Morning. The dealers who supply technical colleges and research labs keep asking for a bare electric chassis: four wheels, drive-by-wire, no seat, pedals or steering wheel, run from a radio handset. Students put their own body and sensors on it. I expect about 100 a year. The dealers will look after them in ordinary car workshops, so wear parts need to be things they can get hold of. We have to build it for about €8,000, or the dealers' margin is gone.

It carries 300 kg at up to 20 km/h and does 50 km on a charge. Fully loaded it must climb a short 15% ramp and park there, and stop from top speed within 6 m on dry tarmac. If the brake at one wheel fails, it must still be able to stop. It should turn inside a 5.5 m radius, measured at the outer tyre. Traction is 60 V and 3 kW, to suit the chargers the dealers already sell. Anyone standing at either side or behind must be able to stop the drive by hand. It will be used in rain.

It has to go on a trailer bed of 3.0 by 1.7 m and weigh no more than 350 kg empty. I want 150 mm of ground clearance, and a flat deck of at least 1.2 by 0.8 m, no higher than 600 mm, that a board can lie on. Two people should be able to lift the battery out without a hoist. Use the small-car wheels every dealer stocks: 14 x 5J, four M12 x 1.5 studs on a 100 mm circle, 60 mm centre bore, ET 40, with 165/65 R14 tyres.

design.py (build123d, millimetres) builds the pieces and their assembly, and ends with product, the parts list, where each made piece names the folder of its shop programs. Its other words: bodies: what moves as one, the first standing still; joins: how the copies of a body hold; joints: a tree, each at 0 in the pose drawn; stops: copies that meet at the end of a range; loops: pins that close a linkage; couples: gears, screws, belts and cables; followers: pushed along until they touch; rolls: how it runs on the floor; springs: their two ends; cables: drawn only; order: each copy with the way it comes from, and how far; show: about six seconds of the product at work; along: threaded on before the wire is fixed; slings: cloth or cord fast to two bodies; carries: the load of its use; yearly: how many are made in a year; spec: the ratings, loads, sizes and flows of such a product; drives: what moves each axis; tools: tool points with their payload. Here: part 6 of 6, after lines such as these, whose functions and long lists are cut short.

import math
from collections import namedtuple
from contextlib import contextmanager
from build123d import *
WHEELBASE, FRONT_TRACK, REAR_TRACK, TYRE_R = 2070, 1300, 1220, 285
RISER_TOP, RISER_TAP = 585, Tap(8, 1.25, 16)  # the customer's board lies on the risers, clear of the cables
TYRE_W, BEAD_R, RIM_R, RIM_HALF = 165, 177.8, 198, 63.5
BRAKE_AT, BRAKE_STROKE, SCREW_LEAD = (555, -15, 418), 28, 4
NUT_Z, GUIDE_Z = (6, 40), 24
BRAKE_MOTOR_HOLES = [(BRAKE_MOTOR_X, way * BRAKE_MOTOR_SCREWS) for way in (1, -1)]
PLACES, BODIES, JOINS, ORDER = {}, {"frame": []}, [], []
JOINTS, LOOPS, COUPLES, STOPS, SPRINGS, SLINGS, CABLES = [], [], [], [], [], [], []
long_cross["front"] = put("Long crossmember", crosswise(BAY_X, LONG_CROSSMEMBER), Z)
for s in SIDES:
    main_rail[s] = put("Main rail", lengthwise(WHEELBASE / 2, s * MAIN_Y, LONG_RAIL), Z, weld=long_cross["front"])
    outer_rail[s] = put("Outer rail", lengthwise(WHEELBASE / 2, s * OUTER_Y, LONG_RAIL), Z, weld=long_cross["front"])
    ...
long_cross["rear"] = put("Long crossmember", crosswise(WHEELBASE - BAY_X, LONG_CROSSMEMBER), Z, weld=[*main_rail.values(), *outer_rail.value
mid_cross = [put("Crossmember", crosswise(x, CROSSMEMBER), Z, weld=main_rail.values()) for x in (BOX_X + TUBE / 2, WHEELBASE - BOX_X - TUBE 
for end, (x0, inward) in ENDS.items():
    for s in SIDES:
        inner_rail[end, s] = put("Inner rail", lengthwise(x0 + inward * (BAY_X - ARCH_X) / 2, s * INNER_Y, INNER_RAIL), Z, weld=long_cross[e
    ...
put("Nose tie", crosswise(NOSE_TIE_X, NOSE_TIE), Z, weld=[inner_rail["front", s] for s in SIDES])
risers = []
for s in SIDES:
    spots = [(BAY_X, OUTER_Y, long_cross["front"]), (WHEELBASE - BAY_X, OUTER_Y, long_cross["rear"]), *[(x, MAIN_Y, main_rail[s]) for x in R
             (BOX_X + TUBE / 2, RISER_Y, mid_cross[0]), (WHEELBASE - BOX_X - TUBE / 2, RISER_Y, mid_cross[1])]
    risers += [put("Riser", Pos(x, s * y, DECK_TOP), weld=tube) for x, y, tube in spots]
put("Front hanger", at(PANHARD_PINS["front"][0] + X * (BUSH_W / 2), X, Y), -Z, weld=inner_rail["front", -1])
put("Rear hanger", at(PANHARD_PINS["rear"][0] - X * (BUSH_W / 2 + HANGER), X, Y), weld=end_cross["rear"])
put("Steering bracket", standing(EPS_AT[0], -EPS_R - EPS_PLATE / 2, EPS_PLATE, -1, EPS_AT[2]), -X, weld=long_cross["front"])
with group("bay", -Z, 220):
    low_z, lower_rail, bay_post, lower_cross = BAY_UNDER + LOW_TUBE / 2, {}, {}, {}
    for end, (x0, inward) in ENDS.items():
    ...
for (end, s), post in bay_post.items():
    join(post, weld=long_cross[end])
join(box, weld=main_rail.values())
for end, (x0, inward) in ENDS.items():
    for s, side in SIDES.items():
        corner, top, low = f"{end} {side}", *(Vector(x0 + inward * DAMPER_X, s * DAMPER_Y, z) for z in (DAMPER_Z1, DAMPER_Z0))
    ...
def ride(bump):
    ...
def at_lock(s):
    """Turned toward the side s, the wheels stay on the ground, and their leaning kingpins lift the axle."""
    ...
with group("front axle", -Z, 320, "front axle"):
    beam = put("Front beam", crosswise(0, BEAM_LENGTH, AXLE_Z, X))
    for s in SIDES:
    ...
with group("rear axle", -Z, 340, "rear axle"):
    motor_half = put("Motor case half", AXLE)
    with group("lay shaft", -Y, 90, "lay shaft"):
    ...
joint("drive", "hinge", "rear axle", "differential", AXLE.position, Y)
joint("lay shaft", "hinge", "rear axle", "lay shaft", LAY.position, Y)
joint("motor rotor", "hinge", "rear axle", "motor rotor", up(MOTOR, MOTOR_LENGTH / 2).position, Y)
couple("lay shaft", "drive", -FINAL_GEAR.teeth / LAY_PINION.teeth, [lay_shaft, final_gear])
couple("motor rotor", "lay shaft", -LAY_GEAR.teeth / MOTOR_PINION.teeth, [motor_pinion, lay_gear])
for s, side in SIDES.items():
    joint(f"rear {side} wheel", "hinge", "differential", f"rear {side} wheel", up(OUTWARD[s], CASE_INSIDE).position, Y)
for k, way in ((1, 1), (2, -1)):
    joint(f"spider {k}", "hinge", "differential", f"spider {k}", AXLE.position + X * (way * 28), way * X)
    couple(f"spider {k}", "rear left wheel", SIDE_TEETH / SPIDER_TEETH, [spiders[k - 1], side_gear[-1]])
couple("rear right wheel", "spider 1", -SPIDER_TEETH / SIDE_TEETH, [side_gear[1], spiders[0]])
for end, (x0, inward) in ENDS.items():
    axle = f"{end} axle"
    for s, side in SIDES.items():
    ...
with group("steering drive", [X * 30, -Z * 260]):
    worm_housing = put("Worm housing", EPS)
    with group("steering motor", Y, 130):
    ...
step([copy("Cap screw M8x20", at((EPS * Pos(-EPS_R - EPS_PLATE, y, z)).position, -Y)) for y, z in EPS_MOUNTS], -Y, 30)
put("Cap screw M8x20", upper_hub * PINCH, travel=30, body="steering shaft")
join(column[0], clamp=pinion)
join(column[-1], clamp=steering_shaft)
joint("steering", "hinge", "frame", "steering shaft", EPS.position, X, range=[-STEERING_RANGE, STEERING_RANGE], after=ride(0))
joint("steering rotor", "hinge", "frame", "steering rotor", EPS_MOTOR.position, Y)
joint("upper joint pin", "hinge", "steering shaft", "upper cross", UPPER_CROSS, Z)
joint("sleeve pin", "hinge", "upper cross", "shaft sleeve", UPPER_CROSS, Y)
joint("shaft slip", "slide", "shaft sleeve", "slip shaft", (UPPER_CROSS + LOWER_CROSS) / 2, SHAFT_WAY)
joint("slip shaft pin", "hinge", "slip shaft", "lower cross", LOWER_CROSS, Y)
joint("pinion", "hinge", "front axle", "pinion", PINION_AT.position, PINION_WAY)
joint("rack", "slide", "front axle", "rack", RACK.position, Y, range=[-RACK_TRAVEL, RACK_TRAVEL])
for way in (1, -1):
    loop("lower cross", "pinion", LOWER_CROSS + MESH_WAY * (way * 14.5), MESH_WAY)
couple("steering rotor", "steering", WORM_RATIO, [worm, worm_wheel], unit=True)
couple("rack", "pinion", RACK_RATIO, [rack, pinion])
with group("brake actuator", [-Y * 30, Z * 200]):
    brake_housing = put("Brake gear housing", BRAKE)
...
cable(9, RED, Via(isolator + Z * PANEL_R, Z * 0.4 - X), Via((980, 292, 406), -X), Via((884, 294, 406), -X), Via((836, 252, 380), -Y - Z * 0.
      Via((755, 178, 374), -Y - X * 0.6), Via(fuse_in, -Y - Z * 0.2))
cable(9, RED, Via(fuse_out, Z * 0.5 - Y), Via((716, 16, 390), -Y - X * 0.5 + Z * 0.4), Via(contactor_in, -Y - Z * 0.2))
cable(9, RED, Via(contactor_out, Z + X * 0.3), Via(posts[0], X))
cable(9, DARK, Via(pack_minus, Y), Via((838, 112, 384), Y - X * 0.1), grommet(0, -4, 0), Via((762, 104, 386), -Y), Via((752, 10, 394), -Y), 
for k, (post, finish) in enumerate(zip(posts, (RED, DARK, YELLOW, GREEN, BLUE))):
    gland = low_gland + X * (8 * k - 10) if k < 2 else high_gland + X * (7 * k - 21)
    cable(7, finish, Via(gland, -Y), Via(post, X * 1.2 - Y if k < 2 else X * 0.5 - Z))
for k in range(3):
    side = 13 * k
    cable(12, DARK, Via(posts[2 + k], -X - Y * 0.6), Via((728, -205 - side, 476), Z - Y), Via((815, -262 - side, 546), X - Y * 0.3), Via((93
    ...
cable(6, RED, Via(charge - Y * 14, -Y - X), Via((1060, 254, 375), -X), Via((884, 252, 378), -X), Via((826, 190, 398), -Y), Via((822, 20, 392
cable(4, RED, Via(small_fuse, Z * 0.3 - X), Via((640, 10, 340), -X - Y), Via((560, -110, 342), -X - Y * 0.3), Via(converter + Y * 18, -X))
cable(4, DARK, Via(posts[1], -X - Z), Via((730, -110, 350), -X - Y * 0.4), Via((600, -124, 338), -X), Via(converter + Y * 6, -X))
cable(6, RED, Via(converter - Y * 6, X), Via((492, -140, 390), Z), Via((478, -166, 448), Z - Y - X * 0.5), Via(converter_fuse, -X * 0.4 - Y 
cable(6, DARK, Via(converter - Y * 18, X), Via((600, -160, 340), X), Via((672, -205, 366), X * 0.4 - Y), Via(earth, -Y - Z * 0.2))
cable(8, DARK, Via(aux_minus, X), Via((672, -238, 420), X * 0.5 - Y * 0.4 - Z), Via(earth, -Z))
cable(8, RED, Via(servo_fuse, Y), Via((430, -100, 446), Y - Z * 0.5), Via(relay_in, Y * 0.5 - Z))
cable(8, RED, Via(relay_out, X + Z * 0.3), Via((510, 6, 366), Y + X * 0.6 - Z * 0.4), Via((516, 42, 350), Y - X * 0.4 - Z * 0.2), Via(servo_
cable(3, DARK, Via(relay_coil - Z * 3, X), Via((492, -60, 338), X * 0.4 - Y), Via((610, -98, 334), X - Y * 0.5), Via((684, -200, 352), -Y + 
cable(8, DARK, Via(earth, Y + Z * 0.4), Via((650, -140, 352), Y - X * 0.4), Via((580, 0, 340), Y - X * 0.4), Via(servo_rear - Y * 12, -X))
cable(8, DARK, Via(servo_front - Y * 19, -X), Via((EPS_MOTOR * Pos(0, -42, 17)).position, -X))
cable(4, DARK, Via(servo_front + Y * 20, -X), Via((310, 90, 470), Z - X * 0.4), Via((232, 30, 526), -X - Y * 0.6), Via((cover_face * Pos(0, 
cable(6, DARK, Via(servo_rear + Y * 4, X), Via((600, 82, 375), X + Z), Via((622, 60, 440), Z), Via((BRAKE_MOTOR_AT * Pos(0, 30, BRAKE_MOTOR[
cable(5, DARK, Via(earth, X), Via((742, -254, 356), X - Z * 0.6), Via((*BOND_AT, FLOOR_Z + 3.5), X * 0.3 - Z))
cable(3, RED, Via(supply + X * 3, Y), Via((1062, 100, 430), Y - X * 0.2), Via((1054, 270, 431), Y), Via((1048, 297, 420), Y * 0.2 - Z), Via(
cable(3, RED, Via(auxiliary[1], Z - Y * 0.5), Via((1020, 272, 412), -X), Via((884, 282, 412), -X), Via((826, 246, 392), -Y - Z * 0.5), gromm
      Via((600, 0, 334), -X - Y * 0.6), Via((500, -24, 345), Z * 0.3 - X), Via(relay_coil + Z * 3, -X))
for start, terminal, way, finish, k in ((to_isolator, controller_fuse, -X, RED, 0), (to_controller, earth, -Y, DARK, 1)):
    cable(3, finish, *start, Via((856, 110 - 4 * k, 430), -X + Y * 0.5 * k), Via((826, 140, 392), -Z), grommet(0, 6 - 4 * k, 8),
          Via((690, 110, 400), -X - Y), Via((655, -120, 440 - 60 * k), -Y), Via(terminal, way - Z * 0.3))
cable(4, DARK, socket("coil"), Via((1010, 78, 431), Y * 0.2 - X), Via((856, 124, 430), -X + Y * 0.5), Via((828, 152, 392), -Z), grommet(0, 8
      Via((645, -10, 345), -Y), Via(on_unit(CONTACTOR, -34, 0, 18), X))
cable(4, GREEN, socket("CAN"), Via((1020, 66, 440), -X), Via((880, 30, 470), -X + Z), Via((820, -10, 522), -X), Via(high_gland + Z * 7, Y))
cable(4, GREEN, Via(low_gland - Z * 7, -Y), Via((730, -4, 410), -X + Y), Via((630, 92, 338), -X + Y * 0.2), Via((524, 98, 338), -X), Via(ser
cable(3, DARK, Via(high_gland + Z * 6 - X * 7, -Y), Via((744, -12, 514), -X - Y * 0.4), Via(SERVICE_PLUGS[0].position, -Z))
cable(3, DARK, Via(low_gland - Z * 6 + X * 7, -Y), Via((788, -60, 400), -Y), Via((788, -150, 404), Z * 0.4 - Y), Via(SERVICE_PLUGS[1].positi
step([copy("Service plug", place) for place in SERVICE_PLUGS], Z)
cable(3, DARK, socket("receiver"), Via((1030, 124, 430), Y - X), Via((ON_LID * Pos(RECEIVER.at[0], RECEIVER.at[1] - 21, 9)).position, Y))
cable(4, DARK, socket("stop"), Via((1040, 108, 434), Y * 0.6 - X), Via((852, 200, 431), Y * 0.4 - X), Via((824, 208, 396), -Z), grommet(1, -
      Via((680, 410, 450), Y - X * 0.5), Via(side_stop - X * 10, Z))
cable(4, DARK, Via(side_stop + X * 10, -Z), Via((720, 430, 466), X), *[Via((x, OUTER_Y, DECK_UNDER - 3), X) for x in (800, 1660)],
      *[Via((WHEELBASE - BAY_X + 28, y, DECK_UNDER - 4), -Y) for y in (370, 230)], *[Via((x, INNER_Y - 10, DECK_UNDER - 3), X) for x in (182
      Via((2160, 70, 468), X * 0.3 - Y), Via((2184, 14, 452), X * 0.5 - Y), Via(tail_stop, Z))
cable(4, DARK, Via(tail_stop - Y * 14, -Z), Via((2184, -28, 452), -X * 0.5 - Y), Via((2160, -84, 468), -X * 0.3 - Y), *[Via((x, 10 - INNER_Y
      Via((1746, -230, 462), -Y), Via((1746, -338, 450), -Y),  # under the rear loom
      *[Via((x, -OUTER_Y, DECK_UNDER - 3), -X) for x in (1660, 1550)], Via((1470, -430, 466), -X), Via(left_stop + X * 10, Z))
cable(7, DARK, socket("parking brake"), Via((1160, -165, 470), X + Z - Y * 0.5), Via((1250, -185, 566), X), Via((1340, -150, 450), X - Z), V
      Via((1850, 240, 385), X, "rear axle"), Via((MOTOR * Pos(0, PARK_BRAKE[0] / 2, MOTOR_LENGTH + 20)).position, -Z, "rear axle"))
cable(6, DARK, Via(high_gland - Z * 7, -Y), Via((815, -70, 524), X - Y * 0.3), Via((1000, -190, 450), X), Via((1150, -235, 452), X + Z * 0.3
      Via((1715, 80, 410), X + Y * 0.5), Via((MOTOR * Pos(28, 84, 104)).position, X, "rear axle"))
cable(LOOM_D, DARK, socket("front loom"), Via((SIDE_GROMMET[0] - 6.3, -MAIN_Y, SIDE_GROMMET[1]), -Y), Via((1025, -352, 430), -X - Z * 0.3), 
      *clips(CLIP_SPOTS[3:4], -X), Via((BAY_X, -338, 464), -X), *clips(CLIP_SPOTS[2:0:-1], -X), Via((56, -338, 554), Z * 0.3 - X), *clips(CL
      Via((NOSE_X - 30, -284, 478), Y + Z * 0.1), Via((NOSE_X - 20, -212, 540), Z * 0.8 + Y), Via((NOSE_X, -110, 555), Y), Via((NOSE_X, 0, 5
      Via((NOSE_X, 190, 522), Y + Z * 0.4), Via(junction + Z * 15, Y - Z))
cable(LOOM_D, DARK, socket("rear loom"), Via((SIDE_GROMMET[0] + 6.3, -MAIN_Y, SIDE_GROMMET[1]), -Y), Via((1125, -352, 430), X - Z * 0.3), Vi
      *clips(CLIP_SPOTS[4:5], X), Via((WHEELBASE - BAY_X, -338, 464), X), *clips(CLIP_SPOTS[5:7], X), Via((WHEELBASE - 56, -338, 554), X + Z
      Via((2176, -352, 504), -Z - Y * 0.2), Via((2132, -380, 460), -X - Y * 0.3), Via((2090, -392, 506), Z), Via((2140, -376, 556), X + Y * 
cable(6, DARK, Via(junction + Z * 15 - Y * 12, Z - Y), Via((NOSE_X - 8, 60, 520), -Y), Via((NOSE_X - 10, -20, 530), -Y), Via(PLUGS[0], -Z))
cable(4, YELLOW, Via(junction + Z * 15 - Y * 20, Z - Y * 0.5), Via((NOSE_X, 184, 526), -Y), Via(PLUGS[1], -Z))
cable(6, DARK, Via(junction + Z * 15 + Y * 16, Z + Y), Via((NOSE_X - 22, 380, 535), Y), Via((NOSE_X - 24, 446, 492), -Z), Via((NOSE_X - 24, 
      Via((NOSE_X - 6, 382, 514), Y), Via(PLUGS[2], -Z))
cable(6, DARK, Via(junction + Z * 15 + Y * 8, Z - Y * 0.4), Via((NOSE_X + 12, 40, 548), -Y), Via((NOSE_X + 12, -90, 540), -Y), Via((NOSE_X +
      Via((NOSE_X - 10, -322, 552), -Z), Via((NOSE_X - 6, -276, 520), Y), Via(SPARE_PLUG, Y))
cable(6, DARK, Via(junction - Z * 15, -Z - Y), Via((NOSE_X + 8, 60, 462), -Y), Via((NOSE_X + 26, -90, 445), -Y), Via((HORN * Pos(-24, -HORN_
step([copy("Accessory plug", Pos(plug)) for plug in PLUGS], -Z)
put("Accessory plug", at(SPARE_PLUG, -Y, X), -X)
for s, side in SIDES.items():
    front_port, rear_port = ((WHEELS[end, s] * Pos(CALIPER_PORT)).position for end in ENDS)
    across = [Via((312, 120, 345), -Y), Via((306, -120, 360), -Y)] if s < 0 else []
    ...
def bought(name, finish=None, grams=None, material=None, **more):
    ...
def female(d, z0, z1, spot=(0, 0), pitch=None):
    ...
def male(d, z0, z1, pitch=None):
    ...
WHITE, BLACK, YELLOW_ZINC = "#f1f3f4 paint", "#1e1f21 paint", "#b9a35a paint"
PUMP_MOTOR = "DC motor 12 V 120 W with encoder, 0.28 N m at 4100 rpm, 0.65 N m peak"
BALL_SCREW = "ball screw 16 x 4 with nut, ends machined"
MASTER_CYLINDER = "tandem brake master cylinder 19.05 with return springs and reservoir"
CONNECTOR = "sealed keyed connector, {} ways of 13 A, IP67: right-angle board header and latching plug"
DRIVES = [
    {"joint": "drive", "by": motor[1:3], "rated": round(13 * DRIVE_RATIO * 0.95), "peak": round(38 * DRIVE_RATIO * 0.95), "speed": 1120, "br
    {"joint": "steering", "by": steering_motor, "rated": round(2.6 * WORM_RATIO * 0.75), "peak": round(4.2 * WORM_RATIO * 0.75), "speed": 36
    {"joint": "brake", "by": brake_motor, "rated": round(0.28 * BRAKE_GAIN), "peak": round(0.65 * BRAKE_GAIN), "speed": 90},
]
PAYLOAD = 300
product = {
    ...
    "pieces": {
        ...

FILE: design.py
        "Spider gear": bought("forged differential spider gear, 10 teeth, module 3.5, flat back", "steel", 65),

        "Side gear washer": bought("bronze thrust washer 34 x 50 x 1.5", "bronze", 14, "phosphor bronze"),
        "Spider washer": bought("bronze thrust washer 14 x 24 x 1.5", "bronze", 4, "phosphor bronze"),
        "Brake motor": bought(PUMP_MOTOR, "zinc steel", 430, threads=[female(4, 0, 9, (0, y)) for _, y in BRAKE_MOTOR_HOLES]),
        "Brake armature": bought(PUMP_MOTOR, "copper", 270),
        "Ball screw": bought(BALL_SCREW, "steel", 135),
        "Ball nut": bought(BALL_SCREW, "steel", 140, threads=[male(24, NUT_Z[1], NUT_Z[1] + 9, 1.5), {"male": False, "d": 5, "pitch": 0.8, "from": [-14, 0, GUIDE_Z], "to": [-8.6, 0, GUIDE_Z]}]),
        "Master cylinder": bought(MASTER_CYLINDER, "aluminium", 330, "aluminium A356"),
        "Cylinder piston": bought(MASTER_CYLINDER, "aluminium", 60),
        "Return spring": bought(MASTER_CYLINDER, "steel", 8, "spring steel"),
        "Reservoir": bought(MASTER_CYLINDER, "#efeadb plastic", 230, "PP"),
        "Reservoir cap": bought(MASTER_CYLINDER, "black plastic", 15, "PP"),
        "Traction battery": bought("lithium battery pack 60 V 72 Ah with BMS, thermistors and 200 A fuse, 150 A peak, IP67, with two pull-up carrying straps", "stainless steel", 32000),
        "Auxiliary battery": bought("lithium iron phosphate battery 12 V 30 Ah with BMS and thermistor, 100 A peak", "#1b2a5c plastic", 3900),
        "Fuse block": bought("battery-terminal fuse block 12 V with cover, clamp-on, fuses 100 A, 40 A and 20 A", "black plastic", 110),
        "Converter": bought("isolated DC-DC converter 60 V to 13.8 V 30 A", "aluminium", 650),
        "Servo driver": bought("two-channel DC servo driver 12 V, 2 x 60 A peak, CAN", "aluminium", 520),
        "Servo relay": bought("sealed power relay 12 V 120 A, coil 0.3 A with diode", "black plastic", 120),
        "Contactor": bought("DC contactor 72 V 200 A with precharge resistor, 12 V coil", "#39483c plastic", 380),
        "Main fuse": bought("two-way fuse holder 80 V with cover, fuses 125 A and 15 A", "black plastic", 130),
        "Earth post": bought("copper junction post M8 on an insulator", "copper", 70),
        "Motor controller": bought("brushless motor controller 60 V 3 kW, 180 A peak in a phase, CAN", "#3c3d3f paint", 1700),
        "Terminal block": bought("five-way power terminal block M6, 200 A", "#e06a28 plastic", 140),
        "Junction box": bought("sealed junction box 12 V, five outlets", "black plastic", 35),
        "Header 12": bought(CONNECTOR.format(12), "black plastic", 22, "PBT-GF30"),
        "Harness plug 12": bought(CONNECTOR.format(12), "#55585c plastic", 19, "PBT-GF30"),
        "Header 8": bought(CONNECTOR.format(8), "black plastic", 17, "PBT-GF30"),
        "Harness plug 8": bought(CONNECTOR.format(8), "#55585c plastic", 14, "PBT-GF30"),
        "Receiver": bought("2.4 GHz radio receiver 5 V, S.BUS", "#2e2e30 plastic", 25),
        "Handset": bought("2.4 GHz radio handset with its cells", "#e9e9e6 plastic", 520),
        "Horn": bought("disc horn 12 V 1.5 A", BLACK, 190),
        "Stop button": bought("latching emergency stop button in a surface case, IP67, 2 NC contacts, 10 A", "red plastic", 95),
        "Isolator": bought("battery isolator switch 72 V 200 A with a 20 A auxiliary contact, IP67", "red plastic", 150),
        "Charge socket": bought("charging socket 72 V 20 A, IP67", "black plastic", 50),
        "Lid buffer": bought("FOOT 20x10"),
        "Grommet": bought("rubber grommet 34 x 26", "black rubber", 4, "rubber EPDM"),
        "Loom clip": bought("P-clip 12", "zinc steel", 5),
        "Accessory plug": bought("sealed keyed accessory plug 12 V", "#35e0c0 plastic", 12),
        "Service plug": bought("sealed keyed signal plug, four ways", "#35e0c0 plastic", 12),
    },
    "bodies": BODIES, "joins": JOINS, "joints": JOINTS, "loops": LOOPS, "couples": COUPLES, "followers": FOLLOWERS, "stops": STOPS, "springs": SPRINGS, "slings": SLINGS,
    "cables": CABLES, "order": ORDER, "drives": DRIVES,
    "rolls": {"along": [-1, 0, 0], "wheels": [[name if name.startswith("front") else "drive", tyre] for name, tyre in tyres.items()], "driven_by": "drive"},
    "tools": [{"on": mid_cross[0], "at": [WHEELBASE / 2, 0, RISER_TOP], "payload_kg": PAYLOAD}],
    "carries": [{"on": risers, "newtons": 10 * PAYLOAD}],
    "show": [
        {"move": {"drive": -200, **ride(0)}, "seconds": 1.2},
        {"move": at_lock(1), "seconds": 0.9},
        {"move": {"steering": 0, **ride(0)}, "seconds": 0.8},
        {"move": at_lock(-1), "seconds": 0.8},
        {"move": {"steering": 0, "drive": -300, **ride(0)}, "seconds": 0.9},
        {"move": {"steering": 0, "brake": BRAKE_STROKE, **ride(50)}, "seconds": 0.8},
        {"move": {"steering": 0, "brake": 0, **ride(0)}, "seconds": 0.8},
    ],
    "spec": {"grams": 307000, "size": [WHEELBASE + 2 * TYRE_R, FRONT_TRACK + TYRE_W, RISER_TOP], "volts": 60, "watts": 3000},
}
